Visit note: university motion-perception group, new machine

The group studies how people sense movement. They need a six-legged motion platform (hexapod) that carries one seated person and moves in step with a flight simulator. They want one machine this year. They will assemble, service and alter it themselves with hand tools, and will keep adding instruments wherever an experiment needs them.

**Load:** 150 kg with seat and controls, its centre 400 mm above the deck. In use that centre stays within 200 mm of the machine's upright axis.

**Motion:** 400 mm of heave. From mid-height, one at a time: 20° of roll, pitch or yaw, and 150 mm of surge or sway. Heave at 300 mm/s; 0.5 g upright or 0.3 g sideways.

**Duty:** 2,000 hours over five years in a dry, heated laboratory, with the legs averaging about 0.1 m/s.

**Room:** parked, it must stand inside a 1.3 m circle, with the deck no higher than 1.1 m for boarding. There is no lifting gear, so 80 kg at most without the seat, in pieces of 15 kg or less.

**Safety:** after a stop, a power cut, or loss of any one supply line, the rider must be brought down level within 20 seconds. The controller must know the pose at switch-on, without a homing run.

**Connections:** the room has compressed air, 8 bar at the machine, and ordinary mains. The group builds the control cabinet to our interface sheet; it gives 24 V DC and takes four-pin M12 A-coded plugs. Floor anchors and seat bolts are M8.

**Spares:** drive units and joint bearings must follow published standards, so that a second supplier can replace them.

**Cost:** €6,000 for material and bought parts, without cabinet and seat. They were firm on this.

Our side is the usual small machine builder's: machining, sheet metal, welding, printing and bench assembly in house; casting, moulding, grinding, heat treatment and plating outside; and the normal catalogue houses for drives, structural sections and electronics.

# The design

**1. What the legs must do**

Level at mid-height, each leg stands 63° above the floor. With 150 kg and about 11 kg of top frame, it carries 161 × 9.81 / (6 × 0.893) = 295 N. That is the easy case. An offset load, a tilt and an acceleration together put far more on one leg. Within the brief's limits, at 0.5 g upright or 0.3 g sideways, I estimate 1,340 N of push and 850 N of pull in the worst leg, still to be tested.

**2. Air or electric legs**

Electric cylinders would hold position better. But six of them, with servo motors and drives for 1.3 kN at 300 mm/s, would use up the €6,000. Air cylinders cost a fraction of that and the room has air, so the legs are pneumatic. The price is softer control, and a stop that needs thought (decision 7).

**3. Bore, stroke and the dead centre**

At 8 bar a 40 mm bore pushes 1,005 N, which is too little. A 50 mm bore pushes 0.8 × 1,963 = 1,571 N and, less its 20 mm rod, pulls 1,319 N. I rate the push at 1,414 N for seal friction. A 63 mm bore would push 2,494 N, but at 300 mm/s it needs about 505 l/min of free air against 318, and so larger valves on all six legs. I take 50 mm.

A 320 mm stroke lifts the deck only 363 mm; 400 mm lifts it 450 mm. More would be dangerous. With alternate legs in and out, the platform reaches 90° of yaw, a dead centre, when they differ by 429 mm.

The cylinder follows ISO 15552, with a 150 mm stop tube inside. The tube ends the stroke at 400 mm and keeps piston and rod guide apart when the rod is out. Even if the whole 1,273 mm leg were 20 mm rod, it would buckle only at about 10 kN.

**4. Two triangles inside a 1.3 m circle**

The joints lie on a 1,082 mm circle, in pairs 67 mm apart, and the top triangle is turned 60° to the base. Drawn in, each leg is 873 mm between pins and leans at 57°. The deck then rests at 960 mm. Upright legs of that length would put it at 1,105 mm and give no hold sideways.

Each triangle has three 40 × 40 T-slot bars of 6063, 855 mm long. A welded steel frame would be stiffer, but it warps, needs machining after welding, and offers no place for the next instrument. Two 9 mm holes in each bar, 500 mm apart, take floor anchors below and seat bolts above.

**5. Corners that also aim the joints**

A flat corner plate would need wedges to tilt the joints. An 80 × 80 × 10 angle of 6061, ridge up, already has a 45° slope. It ties two bars together and carries both joints.

Its four M8 screws must not clamp on a slope. Level seats are milled into both sides for square-ended spacers, and the lower spacers stand in spot faces on the bars. At 18 N m a screw clamps with about 18 / (0.2 × 0.008) = 11 kN.

**6. Joints that let the platform tilt**

A common rod end tilts about 15°, too little for 20° of platform tilt. So each end of a leg has an eye that swivels in a sleeve, and a fork pinned across it. The rod turning in its barrel gives the last freedom. At rest a leg stands 67° from its swivel axis; over all strokes it stays between 31° and 95°, so it never lines up with it, and the joint allows 120°.

- Swivel eye, heat-treated 42CrMo4: full push square to the journal gives 1,571 × 39.5 = 62 N m at the outer bush, 188 MPa on 14.97 mm. A 1.2 mm radius eases the corner at the shoulder: 167 MPa there becomes about 300 MPa with the notch, against a fatigue limit of some 400 MPa.
- Flanged dry bushes, ISO 3547, 15 mm bore: the outer swivel bush carries about 3.1 kN, or 23 MPa. No grease or seals are needed.
- Fork, C45; pin, case-hardened 16MnCr5 and ground, kept by an E-clip.

**7. Coming home when something fails**

Shut-in air does not hold a platform level, and venting lets it keel over. Six rod locks would cost too much and leave the rider aloft. So the stop draws every rod in.

The cabinet keeps a 25 l reserve and a stop valve that opens without current. At 6 bar it pulls each rod with 0.6 × 1,649 = 990 N. A check valve in each front port lets that air in. Once the pilot line is vented, a lowering valve in each rear port lets air out only through a 0.6 mm throttle, which should hold the rod to about 30 mm/s: 400 mm in 13 s.

Each leg has two 8 mm tubes and a 4 mm pilot tube. They run in slack loops past the lower joint to unions on a plate at each base corner.

**8. Knowing the length at switch-on**

An incremental encoder needs homing, and a linear transducer as long as the stroke costs more. A draw wire on a ten-turn potentiometer is absolute and short. One turn takes π × 28 = 88 mm of wire, so the stroke uses 4.55 turns, placed at 40 to 86 per cent of the range; a broken wire reads outside that. At 0.1 m/s, 2,000 hours make 8.2 million turns, against 20 million rated.

The rod spins, so the wire hangs on an arm that turns on a 6804 bearing. The arm holds the wire only 43 mm out, to clear the top corner, while the eyelet lies 52 mm out. The slanting wire adds about 0.5 mm of error over the stroke, which calibration removes.

The sensor and its small board sit in a box beside the front cap. Shell and floor come off by four screws while the sensor stays on the leg. One four-core cable ends in an M12 plug.

**9. Making one machine**

No tool pays at one a year.

- Sawn from stock sections, then drilled or milled: bars, corner angles, box shells, box brackets.
- Turned: spacers, sleeves, eyes, pins, drums, spring cups, arm bushes.
- Milled: forks, rear plates, wire arms.
- Laser-cut sheet and plate: box lids, floors and chassis, and hose plates, which are also bent.
- Ordered to drawing: sensor boards.
- Bought: cylinders, valves, bushes, bearings, potentiometers, springs, fittings, fasteners.

**10. Assembly and service**

1. Nut two sleeves into each angle, then press in the bushes, whose flanges would not pass the nuts, and fit the eyes.
2. Load the slot nuts, cap the bars, fit the hose plates and bolt up the base. Build the top frame upside down on the bench.
3. Fit valves, rear plate, lower fork and sensor box to each cylinder, then wire arm and upper fork. Set all legs to one length and clamp each wire at 40 per cent.
4. Set the top frame on a trestle 120 mm above its rest. Pin all six legs below and lean them on the trestle; then draw out each rod and pin it above.
5. Lay tubes and cables, anchor the base, calibrate, and try motion and stop with ballast.

With the top frame propped and the leg's tubes and plug undone, a leg comes off by two clips and two pins. Before service, with the platform home and the cabinet's hoses off, the button on each check valve empties the front chamber.

**11. Check against the brief**

- 150 kg, 0.5 g upright or 0.3 g sideways: not shown, and to be tested. The estimate of 1,340 N lies only 5 per cent below the rating, and at 7.5 bar, where the cabinet still allows a start, the rating is 1,325 N, too little. Before release that start limit must be raised to at least 7.6 bar, and the pressure left across the pistons at full speed worked out; if it is under 7.6 bar, the legs need the 63 mm bore and larger valves. The controller must keep the load's centre within 200 mm of the upright axis. At the farthest poses, outside that limit, I estimate 1,490 N at rest against a full push of 1,571 N. At 8 bar that just holds the rider but cannot accelerate him, so the controller must also stop the machine if it leaves the limit.
- Heave 400 mm: met, 450 mm.
- Roll, pitch and yaw 20°: met; the strokes stay between 28 and 375 mm. Surge and sway 150 mm: met, between 141 and 275 mm. This holds for a load over the deck's middle, whose centre a full tilt shifts by 400 × sin 20° = 137 mm; a load bolted well off the middle gets less travel.
- 300 mm/s heave: the geometry gives at least 324 mm/s from 300 mm/s legs; air flow to be tested.
- Parked size: met, about 1.13 m across and 960 mm high.
- Mass: estimated 64 kg, the heaviest piece, the base with its swivel eyes, about 13 kg; to be weighed.
- Life: potentiometer met on its rating; wire, spring, bushes and cylinder seals to be tested, once their wear has been worked out from the makers' data.
- Level within 20 s: to be tested with the cabinet. With a burst front tube it is missed: that leg has only its shut-in air, and I estimate up to 40 s; from a few poses it may stay partly out. Before release each front port must get a second, separate feed from the reserve, with a check valve of its own, and the stop must be tried with ballast, from those poses too, with one front line opened at the cabinet. Whether 25 l is enough while that line leaks, where six more tubes can run and what they cost has to be worked out.
- Pose at switch-on, M12 plugs, M8 fixings, slots for instruments: met.
- Hand tools: met; parts are screwed, pinned, clipped or glued, and a bolt with washers draws in bushes and bearings.
- Standard spares: met for cylinder faces and bushes, but stop tube and long rod thread are options to order.
- €6,000: not costed. The whole parts list must be priced before release, with the second feeds and the parked hold. Air legs, stock sections, draw-wire sensors and the absence of tooling serve it.

Weak spots: the base must be anchored before anyone boards, and nobody boards with the air off, when little keeps the rods in and a step on the deck's edge can tip it. The parked top frame must also get, before the machine is handed over, a mechanical hold that works without air and bars the start while it is on; its load, room and price are still open. The model still lacks both this hold and the second feed to each front port. At some strokes a lowering valve passes the base angle by an estimated 3 mm, to be checked on the first build; the tolerances must be added up beforehand, and the valve turned on its stud if they can close the gap.

design.py (build123d, millimetres) builds the pieces and their assembly, and ends with product, the parts list, where each made piece names the folder of its shop programs. Part 1 of 2:

FILE: design.py
"""Pneumatic hexapod motion simulator platform: six air cylinders between two triangles of T-slot profile."""

import math

from build123d import *


# ---- Frames: base and platform are alike, the platform turned over and by 60 degrees
HEIGHT = 960  # over both frames, all rods drawn in
BAR = 40  # profile 40 x 40, slot 8
BAR_LENGTH = 855
BAR_RADIUS = 328  # middle of the frame to a bar's centre line
BAR_CORNER = 3
BAR_CORE = 6.8
BAR_CELL, BAR_CELL_AT = 6.5, 15.1  # hollow corners
SLOT_MOUTH, SLOT_LIP, SLOT_WIDTH, SLOT_DEPTH = 8.2, 4.5, 20, 12.3  # takes slot 8 nuts, M8
SLOT_WALL = 3.8  # upright part of the slot's side
END_CAP, END_CAP_PEG, END_CAP_PEG_D = 4, 10, 6.9
ANGLE_LEG, ANGLE_WALL = 80, 10
ANGLE_LENGTH = 266  # along the ridge
ANGLE_MITRE = 30  # in plan, flush with the bars
RIDGE_RADIUS = 467
BOLT_OFFSET = 40  # corner screws, either side of the ridge
BOLT_HOLE = 9
SPACER_D, SPACER_LENGTH, SPACER_BORE = 20, 17, 8.4  # square at both ends, so the corner screws clamp no slope
SPACER_NOSE_D, SPACER_NOSE = 15.9, 3
SPACER_SEAT_D, SPACER_SEAT = 20.5, 1  # spot faces that place each corner along its bars
NOSE_SEAT_D, NOSE_SEAT, SEAT_WEB = 16, 2.5, 4.5  # level seats in both sides of the angle, and the metal between them
ANCHOR_AT = 250  # from a bar's middle, holes for M8 through the slot's floor: floor anchors below, the seat's bolts above
ACCESSORY_AT = (-75, 92)  # two screws in the top slot of the right base bar
SLOPE = math.sin(math.radians(45))
ROOF = ANGLE_WALL / SLOPE  # the angle's wall, measured upright
STACK = 2 * SPACER_LENGTH + SEAT_WEB  # under a corner screw's washer
SEAT_DROP = BOLT_OFFSET + (ROOF - SEAT_WEB) / 2  # from the ridge down to the outer seats
RIDGE_HEIGHT = BAR - SPACER_SEAT + SPACER_LENGTH + SEAT_WEB + SEAT_DROP

# ---- Universal joints: an eye that swivels in a sleeve, and a fork pinned to it
JOINT_SPACING = 67
JOINT_DOWN = 44  # from the ridge down the outer slope
JOINT_OUT = 59  # from the slope to the pin
SLEEVE_HOLE = 24.2
SLEEVE_HEX, SLEEVE_HEX_LENGTH = 30, 11
SLEEVE_D, SLEEVE_LENGTH = 25, 23
SLEEVE_THREAD, SLEEVE_PITCH, SLEEVE_SPIGOT, SLEEVE_PILOT = 24, 1.5, 24, 7
BUSH_BORE, BUSH_D, BUSH_LENGTH, BUSH_FLANGE_D, BUSH_FLANGE = 15, 17, 9, 23, 1  # ISO 3547, in H7 seats
BUSH_BEND = 1  # the largest radius under a bush's flange; each seat is chamfered by as much
JOURNAL, JOURNAL_ROOT = 14.97, 1.2  # f7 in the bushes; the eye's root radius lies in the bend of a bush's flange
END_PLAY = 0.2
EYE_BALL, EYE_NECK, EYE_WIDTH = 30, 24, 16.2
EYE_FLAT, EYE_FLAT_RADIUS = 25, 2  # the flats reach this far behind the pin
EYE_THREAD, EYE_PITCH, EYE_THREAD_LENGTH, EYE_RELIEF_D, EYE_RELIEF = 10, 1.5, 18, 7.7, 3
EYE_PILOT = 2.5  # centres the thrust washer
EYE_SHOULDER = JOINT_OUT - SLEEVE_LENGTH - BUSH_FLANGE
EYE_JOURNAL_END = JOINT_OUT + SLEEVE_SPIGOT + BUSH_FLANGE + END_PLAY
FORK = 32  # square
FORK_NOSE, FORK_BODY, FORK_LENGTH = 16, 43, 54  # from the pin
FORK_NECK, FORK_BEVEL = 25, 5
FORK_SLOT, FORK_THROAT, FORK_ROOT = 18.6, 29, 2
PIN_HOLE = 15
PIN_HEAD_D, PIN_HEAD, PIN_LENGTH, PIN_ROOT = 20, 2.5, 37, 0.5
CLIP_GROOVE, CLIP_D, CLIP, CLIP_SLOT = 12, 23, 1.3, 1.35  # DIN 6799 12
CLIP_AT = FORK + 0.3
LEAD_IN, SMALL_LEAD_IN = 0.5, 0.3

# ---- Cylinders, bought whole, to ISO 15552: bolt square, collars, rod thread and ports
BORE, STROKE = 50, 400
STOP_TUBE_D, STOP_TUBE = 32, 150  # a catalogue option; it ends the stroke short of the linkage's dead centre, which begins at 429
PRESSURE = 8  # bar, at the regulator; the cylinders are sold for 10
BODY, BODY_CORNER, BARREL = 65, 4, 63
REAR_FACE = 90  # from the lower pin
CAP_LENGTH, PISTON_LENGTH = 37, 32  # two caps and the piston make the standard's 106
BOLT_SQUARE, BODY_THREAD, BODY_PITCH, BODY_THREAD_DEPTH = 46.5, 8, 1.25, 16
COLLAR_SEAT_D, COLLAR_D, COLLAR_LENGTH, REAR_COLLAR = 40, 39.9, 24, 4  # H11 and d11
ROD_D, ROD_OUT, ROD_FLATS, ROD_FLAT_LENGTH = 20, 37, 17, 7  # drawn in, the shoulder stands ROD_OUT before the front face
ROD_THREAD, ROD_PITCH, ROD_THREAD_LENGTH = 16, 1.5, 60  # the long thread is a catalogue option
PORT_THREAD, PORT_PITCH, PORT_CORE = 13.16, 1.337, 11.8  # G1/4
PORT_AT, PORT_DEPTH = 14, 10
RIB_OUT, LOBE_EDGE = 30, 16.5  # the barrel's faces lie back from its corner lobes
SENSOR_SLOT_AT, SENSOR_SLOT_MOUTH, SENSOR_SLOT, SENSOR_SLOT_LIP, SENSOR_SLOT_DEPTH = 12.5, 5.2, 7.5, 1.5, 4.5  # two in each face
SCREW_HEAD_D, SCREW_SEAT_D, SCREW_SINK = 12, 13.5, 1  # the caps' screws, whose heads are tapped
WIPER_D, WIPER_LIP_D, WIPER_SINK = 30, 23, 1
NEEDLE_AT, NEEDLE_D, NEEDLE_SINK, NEEDLE_SLOT = 19.5, 6, 1.5, 1  # the cushion screw beside each port
CUSHION_BORE, CUSHION_FLOOR, GUIDE_PLAY = 26, 8, 0.06  # the seals are left out
PLATE, PLATE_RECESS, PLATE_BOSS_D, PLATE_BOSS = 12, 4.5, 26, 7  # on the rear collar
STUD_LENGTH = 50
BARREL_LENGTH = STROKE + STOP_TUBE + PISTON_LENGTH
BODY_LENGTH = BARREL_LENGTH + 2 * CAP_LENGTH
FRONT_FACE = REAR_FACE + BODY_LENGTH
BODY_SCREWS = [(x * BOLT_SQUARE / 2, y * BOLT_SQUARE / 2) for x, y in ((1, 1), (1, -1), (-1, -1), (-1, 1))]

# ---- Leg box: a draw-wire sensor and its board. Its origin is the middle of the shell's lower end
BOX_X, BOX_Y, BOX_Z, BOX_WALL, BOX_CORNER = 80, 60, 106, 2, 1
BOX_DROP = 116  # below the cylinder's front face
LID = 2
LID_SCREW_X = 28
BRACKET_WALL, BRACKET_FOOT, BRACKET_LEG, BRACKET_WIDTH, BRACKET_CLEAR = 4, 25, 60, 62, 41
BRACKET_SCREWS_Z = (68, 94)
M3_CLEAR, M3_CORE, M3_DEPTH, M3_SINK = 3.4, 2.5, 7, 6.8
CHASSIS, CHASSIS_FRONT, CHASSIS_PLAY = 6, 1, 0.3  # thickness; y of the face that carries the drum; play to the shell
CHASSIS_MID, CHASSIS_BACK = CHASSIS_FRONT - CHASSIS / 2, CHASSIS_FRONT - CHASSIS
CHASSIS_WIDTH = BOX_X - 2 * (BOX_WALL + CHASSIS_PLAY)
TONGUE_X, TONGUE_Z = -BOX_X / 2 - CHASSIS_PLAY, 63  # the chassis reaches the bracket through a slot, so the shell slides off with the box on the leg
SHELL_SLOT, SHELL_SLOT_Z = 7, TONGUE_Z - 0.5  # its width, and the middle of its round end
DRUM_X, DRUM_Y, DRUM_Z = -11, 3.5, 78
POT_D, POT_LENGTH, POT_WEB, POT_PILOT_D, POT_PILOT, POT_HOLE = 22, 19, 2.5, 9.98, 2, 10
POT_THREAD, POT_PITCH, POT_BUSH, POT_SHAFT_D, POT_SHAFT = 9, 0.75, 8, 5.98, 20.5
DRUM_D, WIRE = 27.5, 0.5  # the stroke takes the drum from turn 4 to turn 8.6, of the potentiometer's 10 and the spring's 11
DRUM_FLANGE_D, DRUM_FLANGE, DRUM_GROOVE, DRUM_BORE = 31, 1, 5, 6  # ten turns of wire lie side by side
DRUM_HUB_D, DRUM_HUB, DRUM_SLIT, DRUM_KNOT_D = 10, 8.5, 1, 1
DRUM_WIDTH = DRUM_GROOVE + 2 * DRUM_FLANGE
WIRE_RADIUS = (DRUM_D + WIRE) / 2
WIRE_Y = DRUM_Y + DRUM_WIDTH / 2
SPRING_STRIP, SPRING_WIDTH, SPRING_INNER, SPRING_PITCH, SPRING_HALF_TURNS = 0.2, 8, 5.5, 2, 11
SPRING_OUTER = SPRING_INNER + (SPRING_HALF_TURNS - 1) * SPRING_PITCH / 2
CUP_BORE = 31.4  # its gap to the drum's flanges is under half the wire
CUP_SEAT, CUP_OUTER, CUP_SPIGOT = 36, 35.95, 3  # the seat is bored with the potentiometer's hole
CUP_HEIGHT, CUP_FLOOR, CUP_FLANGE_D, CUP_FLANGE = 20, 1.5, 50, 1.8
CUP_HOOK, CUP_SLOT, CUP_SLOT_DEPTH = 1.3, 2, 3  # for the spring's outer hook
CUP_NOTCH, CUP_NOTCH_DEPTH, CUP_NOTCH_ANGLE = 8, 12, 211  # open to the rim, so the cup goes on over the wire
CUP_SIGHT_D = 10  # a hole in the floor, through which the inner hook is led into the drum's slit
CUP_SCREW_RADIUS, CUP_SCREW_ANGLES = 21.5, (185, 235, 30)
CUP_HOLES = [(CUP_SCREW_RADIUS * math.cos(math.radians(a)), -CUP_SCREW_RADIUS * math.sin(math.radians(a))) for a in CUP_SCREW_ANGLES]
*STANDOFFS, CUP_SCREW = [(DRUM_X + x, DRUM_Z - y) for x, y in CUP_HOLES]  # x, z; the shell's two screws go into the standoffs
STANDOFF_LENGTH = 25
GUIDE_X, GUIDE_D = DRUM_X - WIRE_RADIUS, 4  # the wire runs straight from the drum through the lid
GLAND_Y, GLAND_HOLE, GLAND_HEIGHT = -15, 12.4, 20
BOARD_X, BOARD_Y, BOARD, BOARD_CORNER, BOARD_HOLE = 54, 34, 1.6, 2, 3.2
BOARD_Z, BOARD_SPACER = 34, 5
BOARD_HOLES = [(x * 23, y * 13) for x in (-1, 1) for y in (-1, 1)]
SOCKET_X = {"supply": 0, "sensor": -12}  # on the board's lower and upper edge
BOX_OUT = BODY / 2 + BRACKET_WALL - TONGUE_X

# ---- Wire arm: the rod spins inside it, and the wire's pull keeps it over the eyelet
BEARING_BORE, BEARING_D, BEARING_WIDTH, BEARING_INNER, BEARING_OUTER = 20, 32, 7, 23.8, 24.2  # 6804 with shields
ARM_BUSH_BORE, ARM_BUSH_FLANGE_D, ARM_BUSH_FLANGE, ARM_BUSH = 16.2, 23, 2, BEARING_WIDTH + END_PLAY  # the jam nut clamps it to the fork
ARM, ARM_HUB_D, ARM_SEAT, ARM_LIP_D, ARM_LIP = 3, 39, 31.98, 29.5, 1  # the seat is N7
ARM_REACH, ARM_WIDTH, ARM_ROOT, ARM_WIRE_HOLE = 43, 10, 9, 2  # short enough to clear the top angle at all strokes
ARM_HEADING = math.degrees(math.atan2(WIRE_Y, BOX_OUT + GUIDE_X))

# ---- Air: a check valve in each front port, a lowering valve in each rear port, and a plate for the cabinet's hoses under each base angle
VALVE_D, VALVE_SEAT, VALVE_STEM, VALVE_TOP, VALVE_HEX, VALVE_HEAD = 18, 3, 10, 28, 13, 4
VALVE_AXIS, VALVE_REACH, VALVE_ARM, VALVE_WAY = 11, 28, 14.6, 5.6
VALVE_BUTTON_D, VALVE_BUTTON = 6, 3  # the check valve's manual release
VALVE_BYPASS, VALVE_BYPASS_AT, VALVE_GALLERY_D, VALVE_GALLERY = 0.6, 6, 13, 12  # the lowering valve's throttle, which is always open
SIGNAL_AXIS, SIGNAL_REACH, SIGNAL_BOSS = 23.5, 12, 9  # the valve's pilot port
SIGNAL_THREAD, SIGNAL_PITCH, SIGNAL_SHANK, SIGNAL_HEX, SIGNAL_FITTING, SIGNAL_BRANCH = 5, 0.8, 4, 8, 19, 26
PORT_SHANK = 7
TUBE, TUBE_GRIP, PILOT_TUBE, PILOT_GRIP = 8, 18.5, 4, 14  # outside diameter, and how far it is pushed in
TIE, TIE_WIDTH, TIE_SADDLE, TIE_BASE, TIE_PAD = 1, 4.8, 3, 19, 1.5  # ties that hold both tubes to the barrel
TIE_LOOP, TIES_AT = TUBE + PILOT_TUBE + END_PLAY, (280, 405, 530)  # from the lower pin
STRAP, STRAP_WIDTH, STRAP_RADIUS, STRAP_BEND = 3, 24, 452, 3
APRON_WIDTH, APRON_DROP, UNION_DROP = 164, 36, 21  # the strap's flange, and its holes, below the bars' tops
UNIONS = {"rear": (14, TUBE), "pilot": (40, PILOT_TUBE), "front": (66, TUBE)}  # each leg's three: place and tube
UNION_SIZES = {TUBE: (16, 19, TUBE_GRIP), PILOT_TUBE: (12, 15, PILOT_GRIP)}  # thread x 1, across flats, grip
UNION_HEX, UNION_NUT, UNION_STOP, UNION_PLAY = 4, 2.5, 2.5, 0.3
APRON_Y = STRAP_WIDTH / 2 + STRAP_BEND
CABLE = 6
PLUG_D, PLUG_BOOT, PLUG_SHELL = 15, 34, 23

UP = (Align.CENTER, Align.CENTER, Align.MIN)
DOWN = (Align.CENTER, Align.CENTER, Align.MAX)


def slot_x(y):
    """Where the centre line of the bar to the right of a corner crosses the line y; the corner lies at -y."""
    return (BAR_RADIUS + y * math.sin(math.radians(ANGLE_MITRE))) / math.cos(math.radians(ANGLE_MITRE))


def along_bar(y):
    """From the middle of a bar to where it crosses the line y of either of its corners."""
    return math.sqrt(slot_x(y) ** 2 + y**2 - BAR_RADIUS**2)


STRAP_SPAN = 2 * slot_x(-STRAP_RADIUS)
CORNER_NUTS = [end * along_bar(y - RIDGE_RADIUS) for end in (1, -1) for y in (BOLT_OFFSET, -BOLT_OFFSET)]
STRAP_NUTS = [end * along_bar(-STRAP_RADIUS) for end in (1, -1)]
BOLTS = [(side * slot_x(y - RIDGE_RADIUS), y) for y in (BOLT_OFFSET, -BOLT_OFFSET) for side in (1, -1)]  # x, and y from the ridge


def half_section(*points):
    """A closed outline of (radius, z) points, to be revolved about z."""
    with BuildSketch(Plane.XZ) as section:
        Polygon(*points, align=None)
    return section.sketch


def band(inner, outer, z, width):
    """The section of a ring or a groove between two diameters."""
    return half_section((inner / 2, z), (outer / 2, z), (outer / 2, z + width), (inner / 2, z + width))


def rims(part, diameter, *levels):
    """The circular edges of that diameter at those heights."""
    circles = part.edges().filter_by(GeomType.CIRCLE)
    return [e for e in circles if abs(2 * e.radius - diameter) < 1e-3 and any(abs(e.center().Z - z) < 1e-3 for z in levels)]


def hexagon(flats, z, height):
    """A hexagon with its corners turned off at 30 degrees."""
    corner = flats / math.sqrt(3)
    bevel = (corner - flats / 2 + 0.2) * math.tan(math.radians(30))
    with BuildPart() as prism:
        with BuildSketch(Plane.XY.offset(z)):
            RegularPolygon(corner, 6)
        extrude(amount=height)
        revolve(half_section((0, z), (flats / 2 - 0.1, z), (corner + 0.1, z + bevel), (corner + 0.1, z + height - bevel), (flats / 2 - 0.1, z + height), (0, z + height)), Axis.Z, mode=Mode.INTERSECT)
    return prism.part


def key_socket(flats, z):
    with BuildSketch(Plane.XY.offset(z)) as socket:
        RegularPolygon(flats / 2, 6, major_radius=False)
    return socket.sketch


# ================================================================ Frames


def bar_section():
    face, under = BAR / 2, BAR / 2 - SLOT_LIP
    floor = SLOT_WIDTH / 2 - (SLOT_DEPTH - SLOT_LIP - SLOT_WALL)
    side = [(face, SLOT_MOUTH / 2), (under, SLOT_MOUTH / 2), (under, SLOT_WIDTH / 2), (under - SLOT_WALL, SLOT_WIDTH / 2), (face - SLOT_DEPTH, floor)]
    with BuildSketch() as section:
        RectangleRounded(BAR, BAR, BAR_CORNER)
        with PolarLocations(0, 4):
            Polygon(*side, *[(x, -y) for x, y in reversed(side)], align=None, mode=Mode.SUBTRACT)
        Circle(BAR_CORE / 2, mode=Mode.SUBTRACT)
        with GridLocations(2 * BAR_CELL_AT, 2 * BAR_CELL_AT, 2, 2):
            Circle(BAR_CELL / 2, mode=Mode.SUBTRACT)
    return section.sketch


def make_frame_bar():
    """The corners sit on the face toward -x."""
    with BuildPart() as bar:
        extrude(bar_section(), BAR_LENGTH / 2, dir=(0, 0, 1), both=True)
        with Locations(Plane.ZY.offset(BAR / 2)):
            with Locations(*[(along, 0) for along in CORNER_NUTS]):
                Hole(SPACER_SEAT_D / 2, SPACER_SEAT)
                Cone(SPACER_SEAT_D / 2, SPACER_SEAT_D / 2 + SMALL_LEAD_IN, SMALL_LEAD_IN, align=DOWN, mode=Mode.SUBTRACT)
            with GridLocations(2 * ANCHOR_AT, 0, 2, 1):
                Hole(BOLT_HOLE / 2, BAR)
    return bar.part


def make_end_cap():
    with BuildPart() as cap:
        with BuildSketch():
            RectangleRounded(BAR, BAR, BAR_CORNER)
        extrude(amount=END_CAP)
        chamfer(cap.edges().group_by(Axis.Z)[-1], LEAD_IN)
        with BuildSketch():
            Circle(END_CAP_PEG_D / 2)
            with PolarLocations(BAR / 2 - SLOT_LIP, 4):
                Rectangle(SLOT_LIP, SLOT_MOUTH - END_PLAY)  # tongues in the slots keep it square
        extrude(amount=-END_CAP_PEG)
    return cap.part


ROOF_PLANE = Plane((0, 0, 0), x_dir=(1, 0, 0), z_dir=(0, -1, -1))  # level through the ridge, as the angle is fitted


def make_corner_angle():
    """The ridge is the x axis; the outer leg lies along y, the inner leg along z."""
    splay = ANGLE_LEG * math.tan(math.radians(ANGLE_MITRE))
    with BuildPart() as angle:
        with BuildSketch(Plane.YZ):
            Rectangle(ANGLE_LEG, ANGLE_WALL, align=Align.MIN)
            Rectangle(ANGLE_WALL, ANGLE_LEG, align=Align.MIN)
        extrude(amount=ANGLE_LENGTH, both=True)
        with BuildSketch(ROOF_PLANE):
            Trapezoid(ANGLE_LENGTH + 2 * splay, 2 * ANGLE_LEG, 90 - ANGLE_MITRE, rotation=180)
            with Locations(*BOLTS):
                Circle(SPACER_BORE / 2, mode=Mode.SUBTRACT)
        extrude(amount=ANGLE_LEG, both=True, mode=Mode.INTERSECT)
        for way, floor in ((1, -SEAT_DROP), (-1, -SEAT_DROP - SEAT_WEB)):
            for diameter, step in ((NOSE_SEAT_D, 0), (SPACER_SEAT_D, NOSE_SEAT)):
                with BuildSketch(ROOF_PLANE.offset(floor + way * step)):
                    with Locations(*BOLTS):
                        Circle(diameter / 2)
                extrude(amount=way * SPACER_LENGTH, mode=Mode.SUBTRACT)
        with Locations((JOINT_SPACING / 2, JOINT_DOWN), (-JOINT_SPACING / 2, JOINT_DOWN)):
            Cylinder(SLEEVE_HOLE / 2, ANGLE_WALL, align=UP, mode=Mode.SUBTRACT)
    return angle.part


def make_corner_spacer():
    with BuildPart() as spacer:
        Cylinder(SPACER_D / 2, SPACER_LENGTH - SPACER_NOSE, align=UP)
        Cylinder(SPACER_NOSE_D / 2, SPACER_LENGTH, align=UP)
        Hole(SPACER_BORE / 2)
        chamfer(rims(spacer, SPACER_D, 0) + rims(spacer, SPACER_NOSE_D, SPACER_LENGTH), SMALL_LEAD_IN)
    return spacer.part


# ================================================================ Universal joints


def make_swivel_sleeve():
    with BuildPart() as sleeve:
        add(hexagon(SLEEVE_HEX, 0, SLEEVE_HEX_LENGTH))
        Cylinder(SLEEVE_D / 2, SLEEVE_LENGTH, align=UP)
        Cylinder(SLEEVE_THREAD / 2, SLEEVE_SPIGOT, align=DOWN)
        Hole(BUSH_D / 2)
        chamfer(rims(sleeve, SLEEVE_THREAD, -SLEEVE_SPIGOT), 2 * LEAD_IN)
        chamfer(rims(sleeve, BUSH_D, -SLEEVE_SPIGOT, SLEEVE_LENGTH), BUSH_BEND)
        chamfer(rims(sleeve, SLEEVE_D, SLEEVE_LENGTH), LEAD_IN)
    return sleeve.part


def make_swivel_eye():
    """The pin's axis is x; the journal points to -z."""
    end = EYE_JOURNAL_END + EYE_THREAD_LENGTH
    with BuildPart() as eye:
        Sphere(EYE_BALL / 2)
        Cylinder(EYE_NECK / 2, EYE_SHOULDER, align=DOWN)
        Cylinder(JOURNAL / 2, EYE_JOURNAL_END, align=DOWN)
        Cylinder(EYE_THREAD / 2, end, align=DOWN)
        chamfer(rims(eye, EYE_THREAD, -end), 2 * LEAD_IN)
        chamfer(rims(eye, JOURNAL, -EYE_JOURNAL_END), SMALL_LEAD_IN)
        fillet(rims(eye, JOURNAL, -EYE_SHOULDER), JOURNAL_ROOT)
        revolve(band(EYE_RELIEF_D, JOURNAL, -EYE_JOURNAL_END - EYE_PILOT - EYE_RELIEF, EYE_RELIEF), Axis.Z, mode=Mode.SUBTRACT)
        with BuildSketch(Plane.XZ):
            with Locations(((EYE_WIDTH + EYE_BALL) / 2, 0), (-(EYE_WIDTH + EYE_BALL) / 2, 0)):
                RectangleRounded(EYE_BALL, 2 * EYE_FLAT, EYE_FLAT_RADIUS)
        extrude(amount=EYE_BALL, both=True, mode=Mode.SUBTRACT)
        with Locations(Plane.YZ.offset(EYE_WIDTH / 2), Plane.ZY.offset(EYE_WIDTH / 2)):
            CounterSinkHole(BUSH_D / 2, BUSH_D / 2 + BUSH_BEND, EYE_WIDTH, 90)
    return eye.part


def make_fork():
    """The pin's axis is x; the thread points to +z."""
    with BuildPart() as fork:
        with Locations((0, 0, -FORK_NOSE)):
            Box(FORK, FORK, FORK_NOSE + FORK_BODY, align=UP)
        chamfer(fork.edges().filter_by(Axis.X).group_by(Axis.Z)[0], FORK_BEVEL)
        Cylinder(FORK_NECK / 2, FORK_LENGTH, align=UP)
        chamfer(rims(fork, FORK_NECK, FORK_LENGTH), LEAD_IN)
        with BuildSketch(Plane.XZ):
            RectangleRounded(FORK_SLOT, 2 * FORK_THROAT, FORK_ROOT)
        extrude(amount=FORK, both=True, mode=Mode.SUBTRACT)
        with Locations((0, 0, FORK_LENGTH)):
            CounterSinkHole(ROD_THREAD / 2, ROD_THREAD / 2 + SMALL_LEAD_IN, FORK_LENGTH, 90)
        with Locations(Plane.ZY.offset(FORK / 2)):
            CounterSinkHole(PIN_HOLE / 2, PIN_HOLE / 2 + LEAD_IN, FORK, 90)
    return fork.part


def make_fork_pin():
    with BuildPart() as pin:
        Cylinder(PIN_HEAD_D / 2, PIN_HEAD, align=UP)
        Cylinder(JOURNAL / 2, PIN_LENGTH, align=DOWN)
        chamfer(rims(pin, PIN_HEAD_D, PIN_HEAD) + rims(pin, JOURNAL, -PIN_LENGTH), LEAD_IN)
        fillet(rims(pin, JOURNAL, 0), PIN_ROOT)
        revolve(band(CLIP_GROOVE, PIN_HEAD_D, -CLIP_AT - CLIP_SLOT, CLIP_SLOT), Axis.Z, mode=Mode.SUBTRACT)
    return pin.part


# ================================================================ Cylinders


def barrel_section():
    outward = (Align.MIN, Align.CENTER)
    with BuildSketch() as section:
        RectangleRounded(BARREL, BARREL, BODY_CORNER)
        with PolarLocations(RIB_OUT, 4):
            Rectangle(BARREL, 2 * LOBE_EDGE, align=outward, mode=Mode.SUBTRACT)
        with PolarLocations(RIB_OUT - SENSOR_SLOT_DEPTH, 4):
            with Locations((0, SENSOR_SLOT_AT), (0, -SENSOR_SLOT_AT)):
                Rectangle(SENSOR_SLOT_DEPTH - SENSOR_SLOT_LIP, SENSOR_SLOT, align=outward, mode=Mode.SUBTRACT)
                Rectangle(SENSOR_SLOT_DEPTH, SENSOR_SLOT_MOUTH, align=outward, mode=Mode.SUBTRACT)
        Circle(BORE / 2, mode=Mode.SUBTRACT)
    return section.sketch


CAP_PLACES = [Location(), Pos(0, 0, BODY_LENGTH) * Rot(0, 180, 0)]  # rear, front
PORT_FACE = Plane((0, -BODY / 2, PORT_AT), x_dir=(0, 0, 1), z_dir=(0, -1, 0))


def cylinder_cap(collar):
    """The outer face is z = 0, the barrel lies toward +z, port and cushion screw open to -y."""
    with BuildPart() as cap:
        with BuildSketch():
            RectangleRounded(BODY, BODY, BODY_CORNER)
        extrude(amount=CAP_LENGTH)
        Cylinder(COLLAR_D / 2, collar, align=DOWN)
        chamfer(rims(cap, COLLAR_D, -collar), LEAD_IN)
        with Locations((0, 0, CAP_LENGTH)):
            Hole(CUSHION_BORE / 2, CAP_LENGTH - CUSHION_FLOOR)
        with BuildSketch():
            with Locations(*BODY_SCREWS):
                Circle(SCREW_SEAT_D / 2)
                Circle(SCREW_HEAD_D / 2, mode=Mode.SUBTRACT)
        extrude(amount=3 * SCREW_SINK, mode=Mode.SUBTRACT)
        with Locations(Plane.YX):
            with Locations(*BODY_SCREWS):
                CounterBoreHole(BODY_THREAD / 2, SCREW_SEAT_D / 2, SCREW_SINK, BODY_THREAD_DEPTH)
        with Locations(PORT_FACE):
            CounterBoreHole(PORT_CORE / 2, PORT_THREAD / 2, PORT_DEPTH, BODY / 2 - CUSHION_BORE / 4)
            with Locations((0, NEEDLE_AT)):
                Hole(NEEDLE_D / 2, NEEDLE_SINK)
                Box(NEEDLE_D - NEEDLE_SLOT, NEEDLE_SLOT, NEEDLE_SINK + NEEDLE_SLOT, align=DOWN, mode=Mode.SUBTRACT)
    return cap.part


def make_cylinder_body():
    """The rear face is z = 0."""
    with BuildPart() as body:
        extrude(Pos(0, 0, CAP_LENGTH) * barrel_section(), BARREL_LENGTH, dir=(0, 0, 1))
        for place, collar in zip(CAP_PLACES, (REAR_COLLAR, COLLAR_LENGTH)):
            add(place * cylinder_cap(collar))
        with Locations((0, 0, BODY_LENGTH + COLLAR_LENGTH)):
            Hole(ROD_D / 2, COLLAR_LENGTH + CAP_LENGTH)
        revolve(band(WIPER_LIP_D, WIPER_D, BODY_LENGTH + COLLAR_LENGTH - WIPER_SINK, WIPER_SINK), Axis.Z, mode=Mode.SUBTRACT)
    return body.part


def make_cylinder_rod():
    """With its piston and stop tube, drawn in; the origin is the body's."""
    shoulder = BODY_LENGTH + ROD_OUT
    with BuildPart() as rod:
        with Locations((0, 0, CAP_LENGTH)):
            Cylinder((BORE - GUIDE_PLAY) / 2, PISTON_LENGTH, align=UP)
            Cylinder(STOP_TUBE_D / 2, PISTON_LENGTH + STOP_TUBE, align=UP)
            Cylinder((ROD_D - GUIDE_PLAY) / 2, shoulder - CAP_LENGTH, align=UP)
        with Locations((0, 0, shoulder)):
            with GridLocations(0, 2 * ROD_FLATS, 1, 2):
                Box(ROD_D, ROD_FLATS, ROD_FLAT_LENGTH, align=DOWN, mode=Mode.SUBTRACT)
            Cylinder(ROD_THREAD / 2, ROD_THREAD_LENGTH, align=UP)
        chamfer(rims(rod, ROD_THREAD, shoulder + ROD_THREAD_LENGTH), 2 * LEAD_IN)
    return rod.part


def plate_outline():
    with BuildSketch() as outline:
        RectangleRounded(BODY, BODY, BODY_CORNER)
        with Locations(*BODY_SCREWS):
            Circle(BOLT_HOLE / 2, mode=Mode.SUBTRACT)
    return outline.sketch


def make_rear_plate():
    with BuildPart() as plate:
        extrude(plate_outline(), PLATE, dir=(0, 0, -1))
        Cylinder(PLATE_BOSS_D / 2, PLATE + PLATE_BOSS, align=DOWN)
        CounterBoreHole(ROD_THREAD / 2, COLLAR_SEAT_D / 2, PLATE_RECESS, PLATE + PLATE_BOSS)
        chamfer(rims(plate, COLLAR_SEAT_D, 0) + rims(plate, PLATE_BOSS_D, -PLATE - PLATE_BOSS), LEAD_IN)
    return plate.part


# ================================================================ Leg box


def make_box_shell():
    with BuildPart() as shell:
        with BuildSketch():
            RectangleRounded(BOX_X, BOX_Y, BOX_CORNER)
            Rectangle(BOX_X - 2 * BOX_WALL, BOX_Y - 2 * BOX_WALL, mode=Mode.SUBTRACT)
        extrude(amount=BOX_Z)
        with BuildSketch(Plane.YZ):
            SlotCenterPoint((CHASSIS_MID, BOX_Z), (CHASSIS_MID, SHELL_SLOT_Z), SHELL_SLOT)
        extrude(amount=-BOX_X, mode=Mode.SUBTRACT)
        with BuildSketch(Plane.XZ):
            with Locations(*STANDOFFS):
                Circle(M3_CLEAR / 2)
        extrude(amount=-BOX_Y, mode=Mode.SUBTRACT)
    return shell.part


def lid_outline():
    with BuildSketch() as outline:
        RectangleRounded(BOX_X, BOX_Y, BOX_CORNER)
        with Locations((LID_SCREW_X, CHASSIS_MID), (-LID_SCREW_X, CHASSIS_MID)):
            Circle(M3_CLEAR / 2, mode=Mode.SUBTRACT)
    return outline.sketch


def make_box_lid():
    with BuildPart() as lid:
        extrude(lid_outline(), LID)
        with Locations((GUIDE_X, WIRE_Y, LID)):
            Hole(GUIDE_D / 2 + 0.05)
    return lid.part


def make_box_floor():
    with BuildPart() as floor:
        extrude(lid_outline(), LID)
        with Locations((0, GLAND_Y, LID)):
            Hole(GLAND_HOLE / 2)
    return floor.part


BRACKET_AXIS = BRACKET_WALL + BODY / 2  # from the heel to the rod
BRACKET_HOLES = [(BRACKET_AXIS - x, y) for x, y in BODY_SCREWS[:2]]
BRACKET_SINKS = [(CHASSIS_MID, BOX_DROP + BRACKET_WALL - z) for z in BRACKET_SCREWS_Z]


def make_box_bracket():
    """The heel is the y axis; the foot lies along x and the leg along z."""
    with BuildPart() as bracket:
        with BuildSketch(Plane.XZ):
            Rectangle(BRACKET_FOOT, BRACKET_WALL, align=Align.MIN)
            Rectangle(BRACKET_WALL, BRACKET_LEG, align=Align.MIN)
        extrude(amount=BRACKET_WIDTH / 2, both=True)
        with Locations((BRACKET_AXIS, 0)):
            Hole(BRACKET_CLEAR / 2)
        with Locations(*BRACKET_HOLES):
            Hole(BOLT_HOLE / 2)
        with Locations(Plane.YZ.offset(BRACKET_WALL)):
            with Locations(*BRACKET_SINKS):
                CounterSinkHole(M3_CLEAR / 2, M3_SINK / 2, BRACKET_WALL, 90)
    return bracket.part


CHASSIS_HOLES = [*STANDOFFS, CUP_SCREW, *[(x, BOARD_Z + y) for x, y in BOARD_HOLES]]


def chassis_outline():
    with BuildSketch() as outline:
        Rectangle(CHASSIS_WIDTH, BOX_Z, align=(Align.CENTER, Align.MIN))
        with Locations((TONGUE_X, TONGUE_Z)):
            Rectangle(-TONGUE_X, BOX_Z - TONGUE_Z, align=Align.MIN)
    return outline.sketch


def make_box_chassis():
    """Drawn flat: its y is the box's z, and the face that carries the drum is z = 0."""
    with BuildPart() as chassis:
        extrude(chassis_outline(), CHASSIS)
        with Locations(Plane((DRUM_X, DRUM_Z, 0), z_dir=(0, 0, -1))):
            CounterBoreHole(POT_HOLE / 2, CUP_SEAT / 2, CHASSIS - POT_WEB, CHASSIS)
        chamfer(rims(chassis, CUP_SEAT, 0), SMALL_LEAD_IN)
        with Locations(*CHASSIS_HOLES):
            Hole(1.5)
        for x in (LID_SCREW_X, -LID_SCREW_X):
            with Locations(Plane((x, 0, CHASSIS / 2), z_dir=(0, -1, 0)), Plane((x, BOX_Z, CHASSIS / 2), z_dir=(0, 1, 0))):
                CounterBoreHole(M3_CORE / 2, 1.5, M3_DEPTH, M3_DEPTH + 2)
        with Locations(*[Plane((TONGUE_X, z, CHASSIS / 2), z_dir=(-1, 0, 0)) for z in BRACKET_SCREWS_Z]):
            CounterBoreHole(M3_CORE / 2, 1.5, M3_DEPTH, M3_DEPTH + 2)
    return chassis.part


def make_wire_drum():
    with BuildPart() as drum:
        Cylinder(DRUM_FLANGE_D / 2, DRUM_WIDTH, align=UP)
        Cylinder(DRUM_HUB_D / 2, DRUM_WIDTH + DRUM_HUB, align=UP)
        revolve(band(DRUM_D, DRUM_FLANGE_D, DRUM_FLANGE, DRUM_GROOVE), Axis.Z, mode=Mode.SUBTRACT)
        Hole(DRUM_BORE / 2)
        chamfer(rims(drum, DRUM_BORE, 0), LEAD_IN)
        with Locations((0, 0, DRUM_WIDTH + DRUM_HUB)):
            Box(DRUM_FLANGE_D, DRUM_SLIT, SPRING_WIDTH, align=DOWN, mode=Mode.SUBTRACT)  # takes the spring's inner hook
        with Locations(Plane((0, DRUM_D / 2, DRUM_WIDTH / 2), z_dir=(0, 1, 0))):
            Hole(1.5, DRUM_D / 2)  # M3, for the set screw
        with Locations(Plane((0, -WIRE_RADIUS, 0), z_dir=(0, 0, -1))):
            Hole(DRUM_KNOT_D / 2, DRUM_FLANGE)  # the wire's end is knotted behind the flange, so its turns begin at the track's edge
    return drum.part


CUP_SLOT_X, CUP_SLOT_Z = (SPRING_STRIP - CUP_SLOT) / 2, DRUM_Y - CHASSIS_FRONT + DRUM_WIDTH + DRUM_HUB - SPRING_WIDTH  # the hook bears on its flank


def make_spring_cup():
    """Holds the spring's outer hook, and keeps the wire on the drum. Its flange lies on the chassis at z = 0."""
    with BuildPart() as cup:
        Cylinder(CUP_OUTER / 2, CUP_HEIGHT, align=UP)
        Cylinder(CUP_OUTER / 2, CUP_SPIGOT, align=DOWN)
        Cylinder(CUP_FLANGE_D / 2, CUP_FLANGE, align=UP)
        with Locations(Plane.YX.offset(CUP_SPIGOT)):
            CounterSinkHole(CUP_BORE / 2, CUP_BORE / 2 + LEAD_IN, CUP_SPIGOT + CUP_HEIGHT - CUP_FLOOR, 90)
        chamfer(rims(cup, CUP_OUTER, -CUP_SPIGOT, CUP_HEIGHT), LEAD_IN)
        with Locations(*CUP_HOLES):
            Hole(M3_CLEAR / 2)
        Hole(CUP_SIGHT_D / 2)
        with Locations(Pos(0, 0, -CUP_SPIGOT) * Rot(0, 0, CUP_NOTCH_ANGLE)):
            Box(CUP_FLANGE_D, CUP_NOTCH, CUP_NOTCH_DEPTH, align=(Align.MIN, Align.CENTER, Align.MIN), mode=Mode.SUBTRACT)
        with BuildSketch(Plane.XZ.offset(CUP_SEAT / 2)):
            SlotCenterPoint((CUP_SLOT_X, CUP_HEIGHT), (CUP_SLOT_X, CUP_SLOT_Z), CUP_SLOT)
        extrude(amount=-CUP_SLOT_DEPTH, mode=Mode.SUBTRACT)
    return cup.part


def arm_outline():
    with BuildSketch() as outline:
        Circle(ARM_HUB_D / 2)
        SlotCenterPoint((ARM_REACH / 2, 0), (ARM_REACH, 0), ARM_WIDTH)
        fillet(outline.vertices().filter_by_position(Axis.X, 0, ARM_HUB_D / 2), ARM_ROOT)
    return outline.sketch


def make_wire_arm():
    """The bearing goes in from below, so that the wire's pull holds the lip down on it."""
    with BuildPart() as arm:
        extrude(arm_outline(), ARM)
        Cylinder(ARM_HUB_D / 2, BEARING_WIDTH + ARM_LIP, align=UP)
        with Locations(Plane.YX):
            CounterBoreHole(ARM_LIP_D / 2, ARM_SEAT / 2, BEARING_WIDTH, BEARING_WIDTH + ARM_LIP)
        chamfer(rims(arm, ARM_SEAT, 0), LEAD_IN)
        with Locations((ARM_REACH, 0)):
            Hole(ARM_WIRE_HOLE / 2)
    return arm.part


def make_arm_bush():
    with BuildPart() as bush:
        Cylinder(ARM_BUSH_FLANGE_D / 2, ARM_BUSH_FLANGE, align=DOWN)
        Cylinder(BEARING_BORE / 2, ARM_BUSH, align=UP)
        Hole(ARM_BUSH_BORE / 2)
        chamfer(rims(bush, BEARING_BORE, ARM_BUSH) + rims(bush, ARM_BUSH_BORE, -ARM_BUSH_FLANGE), SMALL_LEAD_IN)
    return bush.part


def make_sensor_board():
    with BuildPart() as board:
        with BuildSketch():
            RectangleRounded(BOARD_X, BOARD_Y, BOARD_CORNER)
            with Locations(*BOARD_HOLES):
                Circle(BOARD_HOLE / 2, mode=Mode.SUBTRACT)
        extrude(amount=BOARD)
    return board.part


# ================================================================ Air supply


UNION_HOLES = [(side * x, UNION_SIZES[tube][0] + UNION_PLAY) for side in (1, -1) for x, tube in UNIONS.values()]  # x, diameter


def strap_outline():
    with BuildSketch() as outline:
        SlotCenterToCenter(STRAP_SPAN, STRAP_WIDTH)
        with GridLocations(STRAP_SPAN, 0, 2, 1):
            Circle(BOLT_HOLE / 2, mode=Mode.SUBTRACT)
    return outline.sketch


def make_hose_plate():
    """A strap across two bars, with a flange folded down between them for the bulkhead unions."""
    with BuildPart() as plate:
        extrude(strap_outline(), STRAP)
        with BuildSketch(Plane.YZ):
            with Locations((STRAP_WIDTH / 2, -STRAP_BEND)):
                Circle(STRAP_BEND + STRAP)
                Circle(STRAP_BEND, mode=Mode.SUBTRACT)
                Rectangle(APRON_DROP, APRON_DROP, align=Align.MIN, mode=Mode.INTERSECT)
            with Locations((APRON_Y, -APRON_DROP)):
                Rectangle(STRAP, APRON_DROP - STRAP_BEND, align=Align.MIN)
        extrude(amount=APRON_WIDTH / 2, both=True)
        for x, d in UNION_HOLES:
            with Locations(Plane((x, APRON_Y + STRAP, -UNION_DROP), z_dir=(0, 1, 0))):
                Hole(d / 2, STRAP)
    return plate.part


# ================================================================ Bought parts, to their catalogue sizes

ROD_NUT, WASHER_M8, HEAVY_WASHER, SLOT_NUT, SLOT_NUT_TONGUE, SLOT_NUT_BALL = 8, 1.6, 4, 6.5, 3, 3.5  # heights


def shank(d, length):
    return half_section((0, 0), (d / 2, 0), (d / 2, 0.1 * d - length), (0.4 * d, -length), (0, -length))


def make_cap_screw(d, length):
    head, key = {8: (13, 6)}[d]
    with BuildPart() as screw:
        Cylinder(head / 2, d, align=UP)
        chamfer(rims(screw, head, d), 0.08 * d)
        revolve(shank(d, length), Axis.Z)
        extrude(key_socket(key, d), -0.55 * d, mode=Mode.SUBTRACT)
    return screw.part


def make_button_screw(d, length):
    head, high, key = {3: (5.7, 1.65, 2), 8: (14, 4.4, 5)}[d]
    with BuildPart() as screw:
        with BuildSketch(Plane.XZ):
            with BuildLine():
                Polyline((0.65 * key, high), (0, high), (0, 0), (head / 2, 0), (head / 2, 0.15 * high))
                RadiusArc((head / 2, 0.15 * high), (0.65 * key, high), -0.6 * head)
            make_face()
        revolve(axis=Axis.Z)
        revolve(shank(d, length), Axis.Z)
        extrude(key_socket(key, high), -0.6 * high, mode=Mode.SUBTRACT)
    return screw.part


def make_countersunk_screw(length):
    with BuildPart() as screw:
        revolve(half_section((0, 0), (3.36, 0), (1.5, -1.86), (0, -1.86)), Axis.Z)
        revolve(shank(3, length), Axis.Z)
        extrude(key_socket(2, 0), -1.3, mode=Mode.SUBTRACT)
    return screw.part


def make_set_screw(length):
    with BuildPart() as screw:
        revolve(shank(3, length), Axis.Z)
        extrude(key_socket(1.5, 0), -2, mode=Mode.SUBTRACT)
    return screw.part


def make_stud():
    with BuildPart() as stud:
        Cylinder(ROD_THREAD / 2, STUD_LENGTH, align=DOWN)
        chamfer(stud.edges().filter_by(GeomType.CIRCLE), 0.6)
    return stud.part


def make_nut(d, flats, height):
    with BuildPart() as nut:
        add(hexagon(flats, 0, height))
        Hole(d / 2)
    return nut.part


def make_locknut(d, flats, nut, height):
    with BuildPart() as locknut:
        add(hexagon(flats, 0, nut))
        Cylinder(0.47 * flats, height, align=UP)
        chamfer(rims(locknut, 0.94 * flats, height), 0.07 * flats)
        Hole(d / 2)
    return locknut.part


def make_ring(inner, outer, height):
    with BuildPart() as ring:
        revolve(band(inner, outer, 0, height), Axis.Z)
    return ring.part


def make_e_clip():
    r, outer = CLIP_GROOVE / 2, CLIP_D / 2
    with BuildPart() as clip:
        with BuildSketch():
            Circle(outer)
            Circle(r, mode=Mode.SUBTRACT)
            Polygon((0, 0.65 * r), (0.6 * r, 0.8 * r), (outer, 0.95 * r), (outer, -0.95 * r), (0.6 * r, -0.8 * r), (0, -0.65 * r), align=None, mode=Mode.SUBTRACT)
        extrude(amount=CLIP)
    return clip.part


def make_slot_nut():
    with BuildPart() as nut:
        with BuildSketch(Plane.YZ):
            Polygon((-9.5, 0), (-9.5, -3.5), (-7, -SLOT_NUT), (7, -SLOT_NUT), (9.5, -3.5), (9.5, 0), align=None)
        extrude(amount=10, both=True)
        Box(20, 7.8, SLOT_NUT_TONGUE, align=UP)
        Hole(4)
        with Locations((7, 0, SLOT_LIP - SLOT_DEPTH + SLOT_NUT_BALL / 2)):
            Sphere(SLOT_NUT_BALL / 2)  # sprung against the slot's floor, it keeps the nut where it is put
    return nut.part


def make_flanged_bush():
    with BuildPart() as bush:
        Cylinder(BUSH_FLANGE_D / 2, BUSH_FLANGE, align=UP)
        Cylinder(BUSH_D / 2, BUSH_LENGTH - BUSH_FLANGE, align=DOWN)
        Hole(BUSH_BORE / 2)
        chamfer(rims(bush, BUSH_D, BUSH_FLANGE - BUSH_LENGTH), 0.3)
        fillet(rims(bush, BUSH_D, 0), BUSH_BEND)
        fillet(rims(bush, BUSH_BORE, BUSH_FLANGE), BUSH_BEND + BUSH_FLANGE)
    return bush.part


def make_plain_bush(inner, outer, length):
    with BuildPart() as bush:
        revolve(band(inner, outer, 0, length), Axis.Z)
        chamfer(bush.edges().filter_by(GeomType.CIRCLE), 0.3)
    return bush.part


def valve_stud():
    """The hollow bolt of both valves; the poppet and the pilot piston lie inside it."""
    with BuildPart() as stud:
        Cylinder(VALVE_D / 2, VALVE_SEAT, align=UP)
        Cylinder(VALVE_STEM / 2, VALVE_TOP, align=UP)
        add(hexagon(VALVE_HEX, VALVE_TOP, VALVE_HEAD))
        revolve(shank(PORT_THREAD, PORT_SHANK), Axis.Z)
        with Locations(Plane.YX.offset(PORT_SHANK)):
            Hole(VALVE_WAY / 2 + 0.5, PORT_SHANK + VALVE_AXIS + VALVE_WAY)
        with Locations(VALVE_MOUTH):
            Hole(VALVE_WAY / 2, VALVE_REACH)
    return stud.part


VALVE_MOUTH = Plane((VALVE_REACH, 0, VALVE_AXIS), z_dir=(1, 0, 0))
SIGNAL_PORT = Plane((SIGNAL_REACH, 0, SIGNAL_AXIS), x_dir=(0, 1, 0), z_dir=(1, 0, 0))


def make_check_valve_stud():
    """Its button opens the poppet without pilot air."""
    with BuildPart() as stud:
        add(valve_stud())
        with Locations((0, 0, VALVE_TOP + VALVE_HEAD)):
            Cylinder(VALVE_BUTTON_D / 2, VALVE_BUTTON, align=UP)
    return stud.part


def make_lowering_valve_stud():
    """With the poppet shut, the air under the piston still leaves by the throttle."""
    with BuildPart() as stud:
        add(valve_stud())
        with Locations(Plane((VALVE_STEM / 2, 0, VALVE_BYPASS_AT), z_dir=(1, 0, 0))):
            Hole(VALVE_BYPASS / 2, VALVE_STEM / 2)
    return stud.part


def make_valve_body():
    with BuildPart() as body:
        revolve(band(0, VALVE_D, VALVE_SEAT, VALVE_TOP - VALVE_SEAT), Axis.Z)
        with Locations(VALVE_MOUTH.offset(-2.5)):
            Cylinder(VALVE_ARM / 2, VALVE_REACH - 2.5, align=DOWN)
            CounterBoreHole(TUBE / 2 + 0.1, TUBE / 2 + 1, 4.5, TUBE_GRIP - 2.5)
            Hole(VALVE_WAY / 2, VALVE_REACH - 2.5)
        with Locations(VALVE_MOUTH.offset(-6)):
            Cylinder(TUBE / 2 + 1.6, 1, align=DOWN, mode=Mode.SUBTRACT)
        with Locations(SIGNAL_PORT):
            Cylinder(SIGNAL_BOSS / 2 - 0.2, SIGNAL_REACH, align=DOWN)
            Hole(SIGNAL_THREAD / 2, SIGNAL_SHANK + 2)
        Hole(VALVE_STEM / 2)
        with Locations((0, 0, VALVE_AXIS)):
            Cylinder(VALVE_GALLERY_D / 2, VALVE_GALLERY, mode=Mode.SUBTRACT)
    return body.part


def make_valve_collar():
    with BuildPart() as collar:
        with Locations(VALVE_MOUTH):
            Cylinder(TUBE / 2 + 2.5, 1.4, align=DOWN)
            Cylinder(TUBE / 2 + 1, 7, align=DOWN)
            with Locations((0, 0, -6)):
                Cylinder(TUBE / 2 + 1.6, 1, align=DOWN)  # the collet's bead
            Hole(TUBE / 2 + 0.1)
    return collar.part


def make_pilot_fitting(outlets, length):
    """Straight, or a Y with two outlets side by side."""
    with BuildPart() as fitting:
        add(hexagon(SIGNAL_HEX, 0, SIGNAL_SHANK))
        revolve(shank(SIGNAL_THREAD, SIGNAL_SHANK), Axis.Z)
        with BuildSketch(Plane.XY.offset(SIGNAL_SHANK)):
            SlotOverall(outlets * SIGNAL_BOSS, SIGNAL_BOSS) if outlets > 1 else Circle(SIGNAL_BOSS / 2)
        extrude(amount=length - SIGNAL_SHANK)
        with Locations((0, 0, length - PILOT_GRIP)):
            Box((outlets - 1) * SIGNAL_BOSS + 2, 2, 2, mode=Mode.SUBTRACT)
            Hole(1.25, length)
        with Locations((0, 0, length)):
            with GridLocations(SIGNAL_BOSS, 0, outlets, 1):
                Hole(PILOT_TUBE / 2 + 0.1, PILOT_GRIP)
    return fitting.part


def make_tube_tie():
    """Drawn shut, with its tail cut off. Its base is stuck down at x = 0."""
    with BuildPart() as tie:
        with BuildSketch(Plane.YZ):
            RectangleRounded(TIE_BASE, TIE_BASE, TIE_PAD)
        extrude(amount=TIE_PAD)
        with BuildSketch():
            Rectangle(TIE_SADDLE + TIE, TUBE, align=(Align.MIN, Align.CENTER))
            with Locations((TIE_SADDLE + TIE_LOOP / 2, 0)):
                Circle(TIE_LOOP / 2 + TIE)
                Circle(TIE_LOOP / 2, mode=Mode.SUBTRACT)
        extrude(amount=TIE_WIDTH / 2, both=True)
    return tie.part


def make_bulkhead_union(tube):
    """The hexagon seats on z = 0; a tube goes in at each end."""
    d, flats, grip = UNION_SIZES[tube]
    half = grip + UNION_STOP
    with BuildPart() as union:
        add(hexagon(flats, 0, UNION_HEX))
        Cylinder(d / 2, 2 * (half - 2.5))
        Cylinder(tube / 2 + 2, 2 * half)
        with Locations(Plane.XY.offset(half), Plane.YX.offset(half)):
            CounterBoreHole(0.375 * tube, tube / 2 + 0.1, grip, 2 * half)
    return union.part


def make_potentiometer_body():
    with BuildPart() as body:
        Cylinder(POT_D / 2, POT_LENGTH, align=DOWN)
        fillet(rims(body, POT_D, -POT_LENGTH), 1)
        Cylinder(POT_PILOT_D / 2, POT_PILOT, align=UP)
        Cylinder(POT_THREAD / 2, POT_BUSH, align=UP)
        with Locations((-POT_D / 2, 0, -POT_LENGTH + 4), (-POT_D / 2, 0, -POT_LENGTH + 7), (-POT_D / 2, 0, -POT_LENGTH + 10)):
            Box(7, 2.5, 0.5)  # solder lugs
        with Locations((0, 0, POT_BUSH)):
            Hole(DRUM_BORE / 2 + 0.02, POT_BUSH + 4)
    return body.part


def make_potentiometer_shaft():
    with BuildPart() as shaft:
        with Locations((0, 0, POT_SHAFT)):
            Cylinder(POT_SHAFT_D / 2, POT_SHAFT + 3.9, align=DOWN)
        chamfer(rims(shaft, POT_SHAFT_D, POT_SHAFT), LEAD_IN)
    return shaft.part


def half_ring(radius):
    with BuildSketch() as half:
        Circle(radius + SPRING_STRIP / 2)
        Circle(radius - SPRING_STRIP / 2, mode=Mode.SUBTRACT)
        split(bisect_by=Plane.ZX)
    return half.sketch

def make_spiral_spring():
    """Half turns about two centres, with a hook at each end: the inner one toward +x, the outer one toward -x."""
    with BuildPart() as spring:
        with BuildSketch():
            for k in range(SPRING_HALF_TURNS):
                with Locations((k % 2 * SPRING_PITCH / 2, 0)):
                    add(half_ring(SPRING_INNER + k * SPRING_PITCH / 2), rotation=180 * k)
            with Locations((SPRING_INNER + SPRING_STRIP / 2, 0)):
                Rectangle(SPRING_INNER - DRUM_BORE / 2 - 0.2, SPRING_STRIP, align=(Align.MAX, Align.CENTER))
            with Locations((SPRING_STRIP / 2 - SPRING_OUTER, 0)):
                Rectangle(CUP_HOOK + SPRING_STRIP, SPRING_STRIP, align=(Align.MAX, Align.CENTER))
        extrude(amount=SPRING_WIDTH)
    return spring.part


def make_standoff():
    with BuildPart() as standoff:
        add(hexagon(5.5, 0, STANDOFF_LENGTH))
        revolve(shank(3, 6), Axis.Z)
        with Locations((0, 0, STANDOFF_LENGTH)):
            Hole(1.5, 8)
    return standoff.part


def make_wire_guide():
    with BuildPart() as guide:
        Cylinder(3, 1, align=UP)
        Cylinder(GUIDE_D / 2, LID, align=DOWN)
        Hole(0.75)
        fillet(rims(guide, 1.5, 1, -LID), 0.9)
    return guide.part


def make_gland():
    with BuildPart() as gland:
        add(hexagon(15, 0, 4))
        Cylinder(6.2, 6, align=UP)
        add(hexagon(15, 6, 7))
        with Locations((0, 0, 6)):
            Cylinder(7.2, GLAND_HEIGHT - 6, align=UP)
        fillet(rims(gland, 14.4, GLAND_HEIGHT), 3.5)
        Cylinder(6, 7, align=DOWN)
        Hole(CABLE / 2 + 0.1)
    return gland.part


def make_plug_boot():
    with BuildPart() as boot:
        revolve(half_section((CABLE / 2 + 0.1, 0), (4.3, 0), (6, 14), (6, PLUG_BOOT), (0, PLUG_BOOT), (0, 18), (CABLE / 2 + 0.1, 18)), Axis.Z)
    return boot.part


def make_plug_shell():
    end, reach = PLUG_BOOT + PLUG_SHELL, 9
    with BuildPart() as shell:
        with Locations((0, 0, PLUG_BOOT)):
            Cylinder(PLUG_D / 2, PLUG_SHELL - reach, align=UP)
            Cylinder(6, PLUG_SHELL, align=UP)  # M12 x 1, A-coded
        chamfer(rims(shell, PLUG_D, PLUG_BOOT, end - reach), 1)
        with Locations((0, 0, end)):
            Hole(4.35, reach)
            with PolarLocations(2.75, 4):
                Cylinder(0.5, reach, align=DOWN)
    return shell.part


# ================================================================ Layout

PLACES, BODIES, JOINS, ORDER, CABLES = {}, {"base": []}, [], [], []
HERE, FLIP = Location(), Rot(0, 180, 0)
OVER, UNDER = (0, 0, 1), (0, 0, -1)
BASE_CORNERS = [Rot(0, 0, 120 * k) for k in range(3)]
TOP_CORNERS = [Pos(0, 0, HEIGHT) * Rot(0, 0, 120 * k + 60) * FLIP for k in range(3)]


def facing(origin, z_dir, x_dir=None):
    return Plane(origin=origin, x_dir=x_dir, z_dir=z_dir).location


def spot(frame, point=(0, 0, 0)):
    return [round(c, 4) for c in (frame * Pos(*point)).position]


def heading(frame, way=OVER):
    return [round(c, 7) for c in ((frame * Pos(*way)).position - frame.position).normalized()]


class Group:
    """Pieces that are put together on the bench; their places are given in the group's frame."""

    def __init__(self, name, body, frame):
        self.name, self.body, self.frame, self.steps, self.copies = name, body, frame, [], []

    def put(self, piece, place=HERE, travel=0, way=OVER, body=None, join=None):
        """Adds a copy, which comes from `way` in its own coordinates. Without a travel it comes with the one before."""
        PLACES.setdefault(piece, []).append(self.frame * place)
        copy = f"{piece}-{len(PLACES[piece])}"
        BODIES.setdefault(body or self.body, []).append(copy)
        self.copies.append(copy)
        if join:
            JOINS.append([copy, *join])
        self.step(copy, self.frame * place, way, travel)
        return copy

    def take(self, group, travel=0, way=OVER, **more):
        """Adds a finished group, which comes from `way` in its own frame."""
        ORDER.append({"group": group.name, "steps": group.steps})
        self.copies += group.copies
        self.step("@" + group.name, group.frame, way, travel, **more)

    def step(self, what, frame, way, travel, **more):
        if travel:
            self.steps.append({"put": [what], "from": heading(frame, way), "travel": travel, **more})
        elif self.steps:
            self.steps[-1]["put"].append(what)
        else:
            self.steps.append({"put": [what]})


def lay(d, finish, *runs):
    """A cable or tube through runs of (body, frame, (point, direction), ...)."""
    through = [[body, spot(frame, point), heading(frame, way)] for body, frame, *points in runs for point, way in points]
    CABLES.append({"d": d, "finish": finish, "through": through})


# ---------------------------------------------------------------- Frames and universal joints

ANGLE_PLACE = facing((0, -RIDGE_RADIUS, RIDGE_HEIGHT), (0, 1, -1), (1, 0, 0))
STRAP_PLACE = Pos(0, -STRAP_RADIUS, BAR)


def swivel_place(corner, side):
    """The middle of the pin; z points out along the swivel's axis."""
    return corner * ANGLE_PLACE * Pos(side * JOINT_SPACING / 2, JOINT_DOWN, -JOINT_OUT) * FLIP


def bar_group(name, body, corner, nuts):
    """The bar opposite that corner, with slot nuts at those distances from its middle."""
    group = Group(name, body, corner * Pos(0, BAR_RADIUS))
    middle = Pos(0, 0, BAR / 2) * Rot(0, 90, 0)
    bar = group.put("Frame bar", middle)
    for x in sorted(nuts, key=abs):
        group.put("Slot nut", Pos(x, 0, BAR - SLOT_LIP), BAR_LENGTH / 2 - abs(x) + BAR, (math.copysign(1, x), 0, 0))
    for end in (HERE, FLIP):
        group.put("End cap", middle * end * Pos(0, 0, BAR_LENGTH / 2), 20, join=(bar, "press"))
    return group


def spacer_place(x, y):
    """In its seat on the bar, with its nose toward the angle."""
    return Pos(x, y - RIDGE_RADIUS, BAR - SPACER_SEAT)


def corner_group(name, body, corner, eyes):
    group = Group(name, body, corner)
    angle = group.put("Corner angle", ANGLE_PLACE)
    for side in (1, -1):
        seat = swivel_place(HERE, side) * Pos(0, 0, -JOINT_OUT)
        sleeve = group.put("Swivel sleeve", seat, 40)
        group.put("Sleeve nut, thread lock", seat * Pos(0, 0, -ANGLE_WALL) * FLIP, 90)
        for end in (Pos(0, 0, SLEEVE_LENGTH), Pos(0, 0, -SLEEVE_SPIGOT) * FLIP):  # one flange takes the leg's push, the other its pull
            group.put("Flanged bush", seat * end, 15, join=(sleeve, "press"))
    for eye in eyes:
        group.take(eye, 80)
        end = corner.inverse() * eye.frame * Pos(0, 0, -EYE_JOURNAL_END) * FLIP
        group.put("Swivel washer", end, 20, body=eye.body)
        group.put("Locknut", end * Pos(0, 0, HEAVY_WASHER), 25, body=eye.body)
    return group


def bolt_corner(group, angle):
    """Each screw is tightened to 18 N m. That clamps with 11 kN, against 2 kN of pull and 0.7 kN of shear from two legs at full thrust."""
    posts = [angle.frame * spacer_place(x, y) for x, y in BOLTS]
    for post in posts:
        group.put("Corner spacer", post, 10)
    group.take(angle, 100)
    for post in posts:
        group.put("Corner spacer", post * Pos(0, 0, STACK) * FLIP, 25, UNDER)
        group.put("Washer", post * Pos(0, 0, STACK), 20)
        group.put("Corner screw, thread lock", post * Pos(0, 0, STACK + WASHER_M8), 55)


def eye_group(name, place):
    group = Group(name, name, place)
    eye = group.put("Swivel eye")
    for side in (1, -1):
        group.put("Flanged bush", facing((side * EYE_WIDTH / 2, 0, 0), (side, 0, 0)), 15, join=(eye, "press"))
    return group


def pin_fork(group, fork, body):
    """The pin's head lies away from the neighbouring fork."""
    head = fork * facing((-FORK / 2, 0, 0), (-1, 0, 0), (0, 1, 0))
    group.put("Fork pin", head, 45, body=body)
    group.put("Pin clip", head * Pos(0, 0, -CLIP_AT - CLIP_SLOT), 30, (-1, 0, 0), body=body)
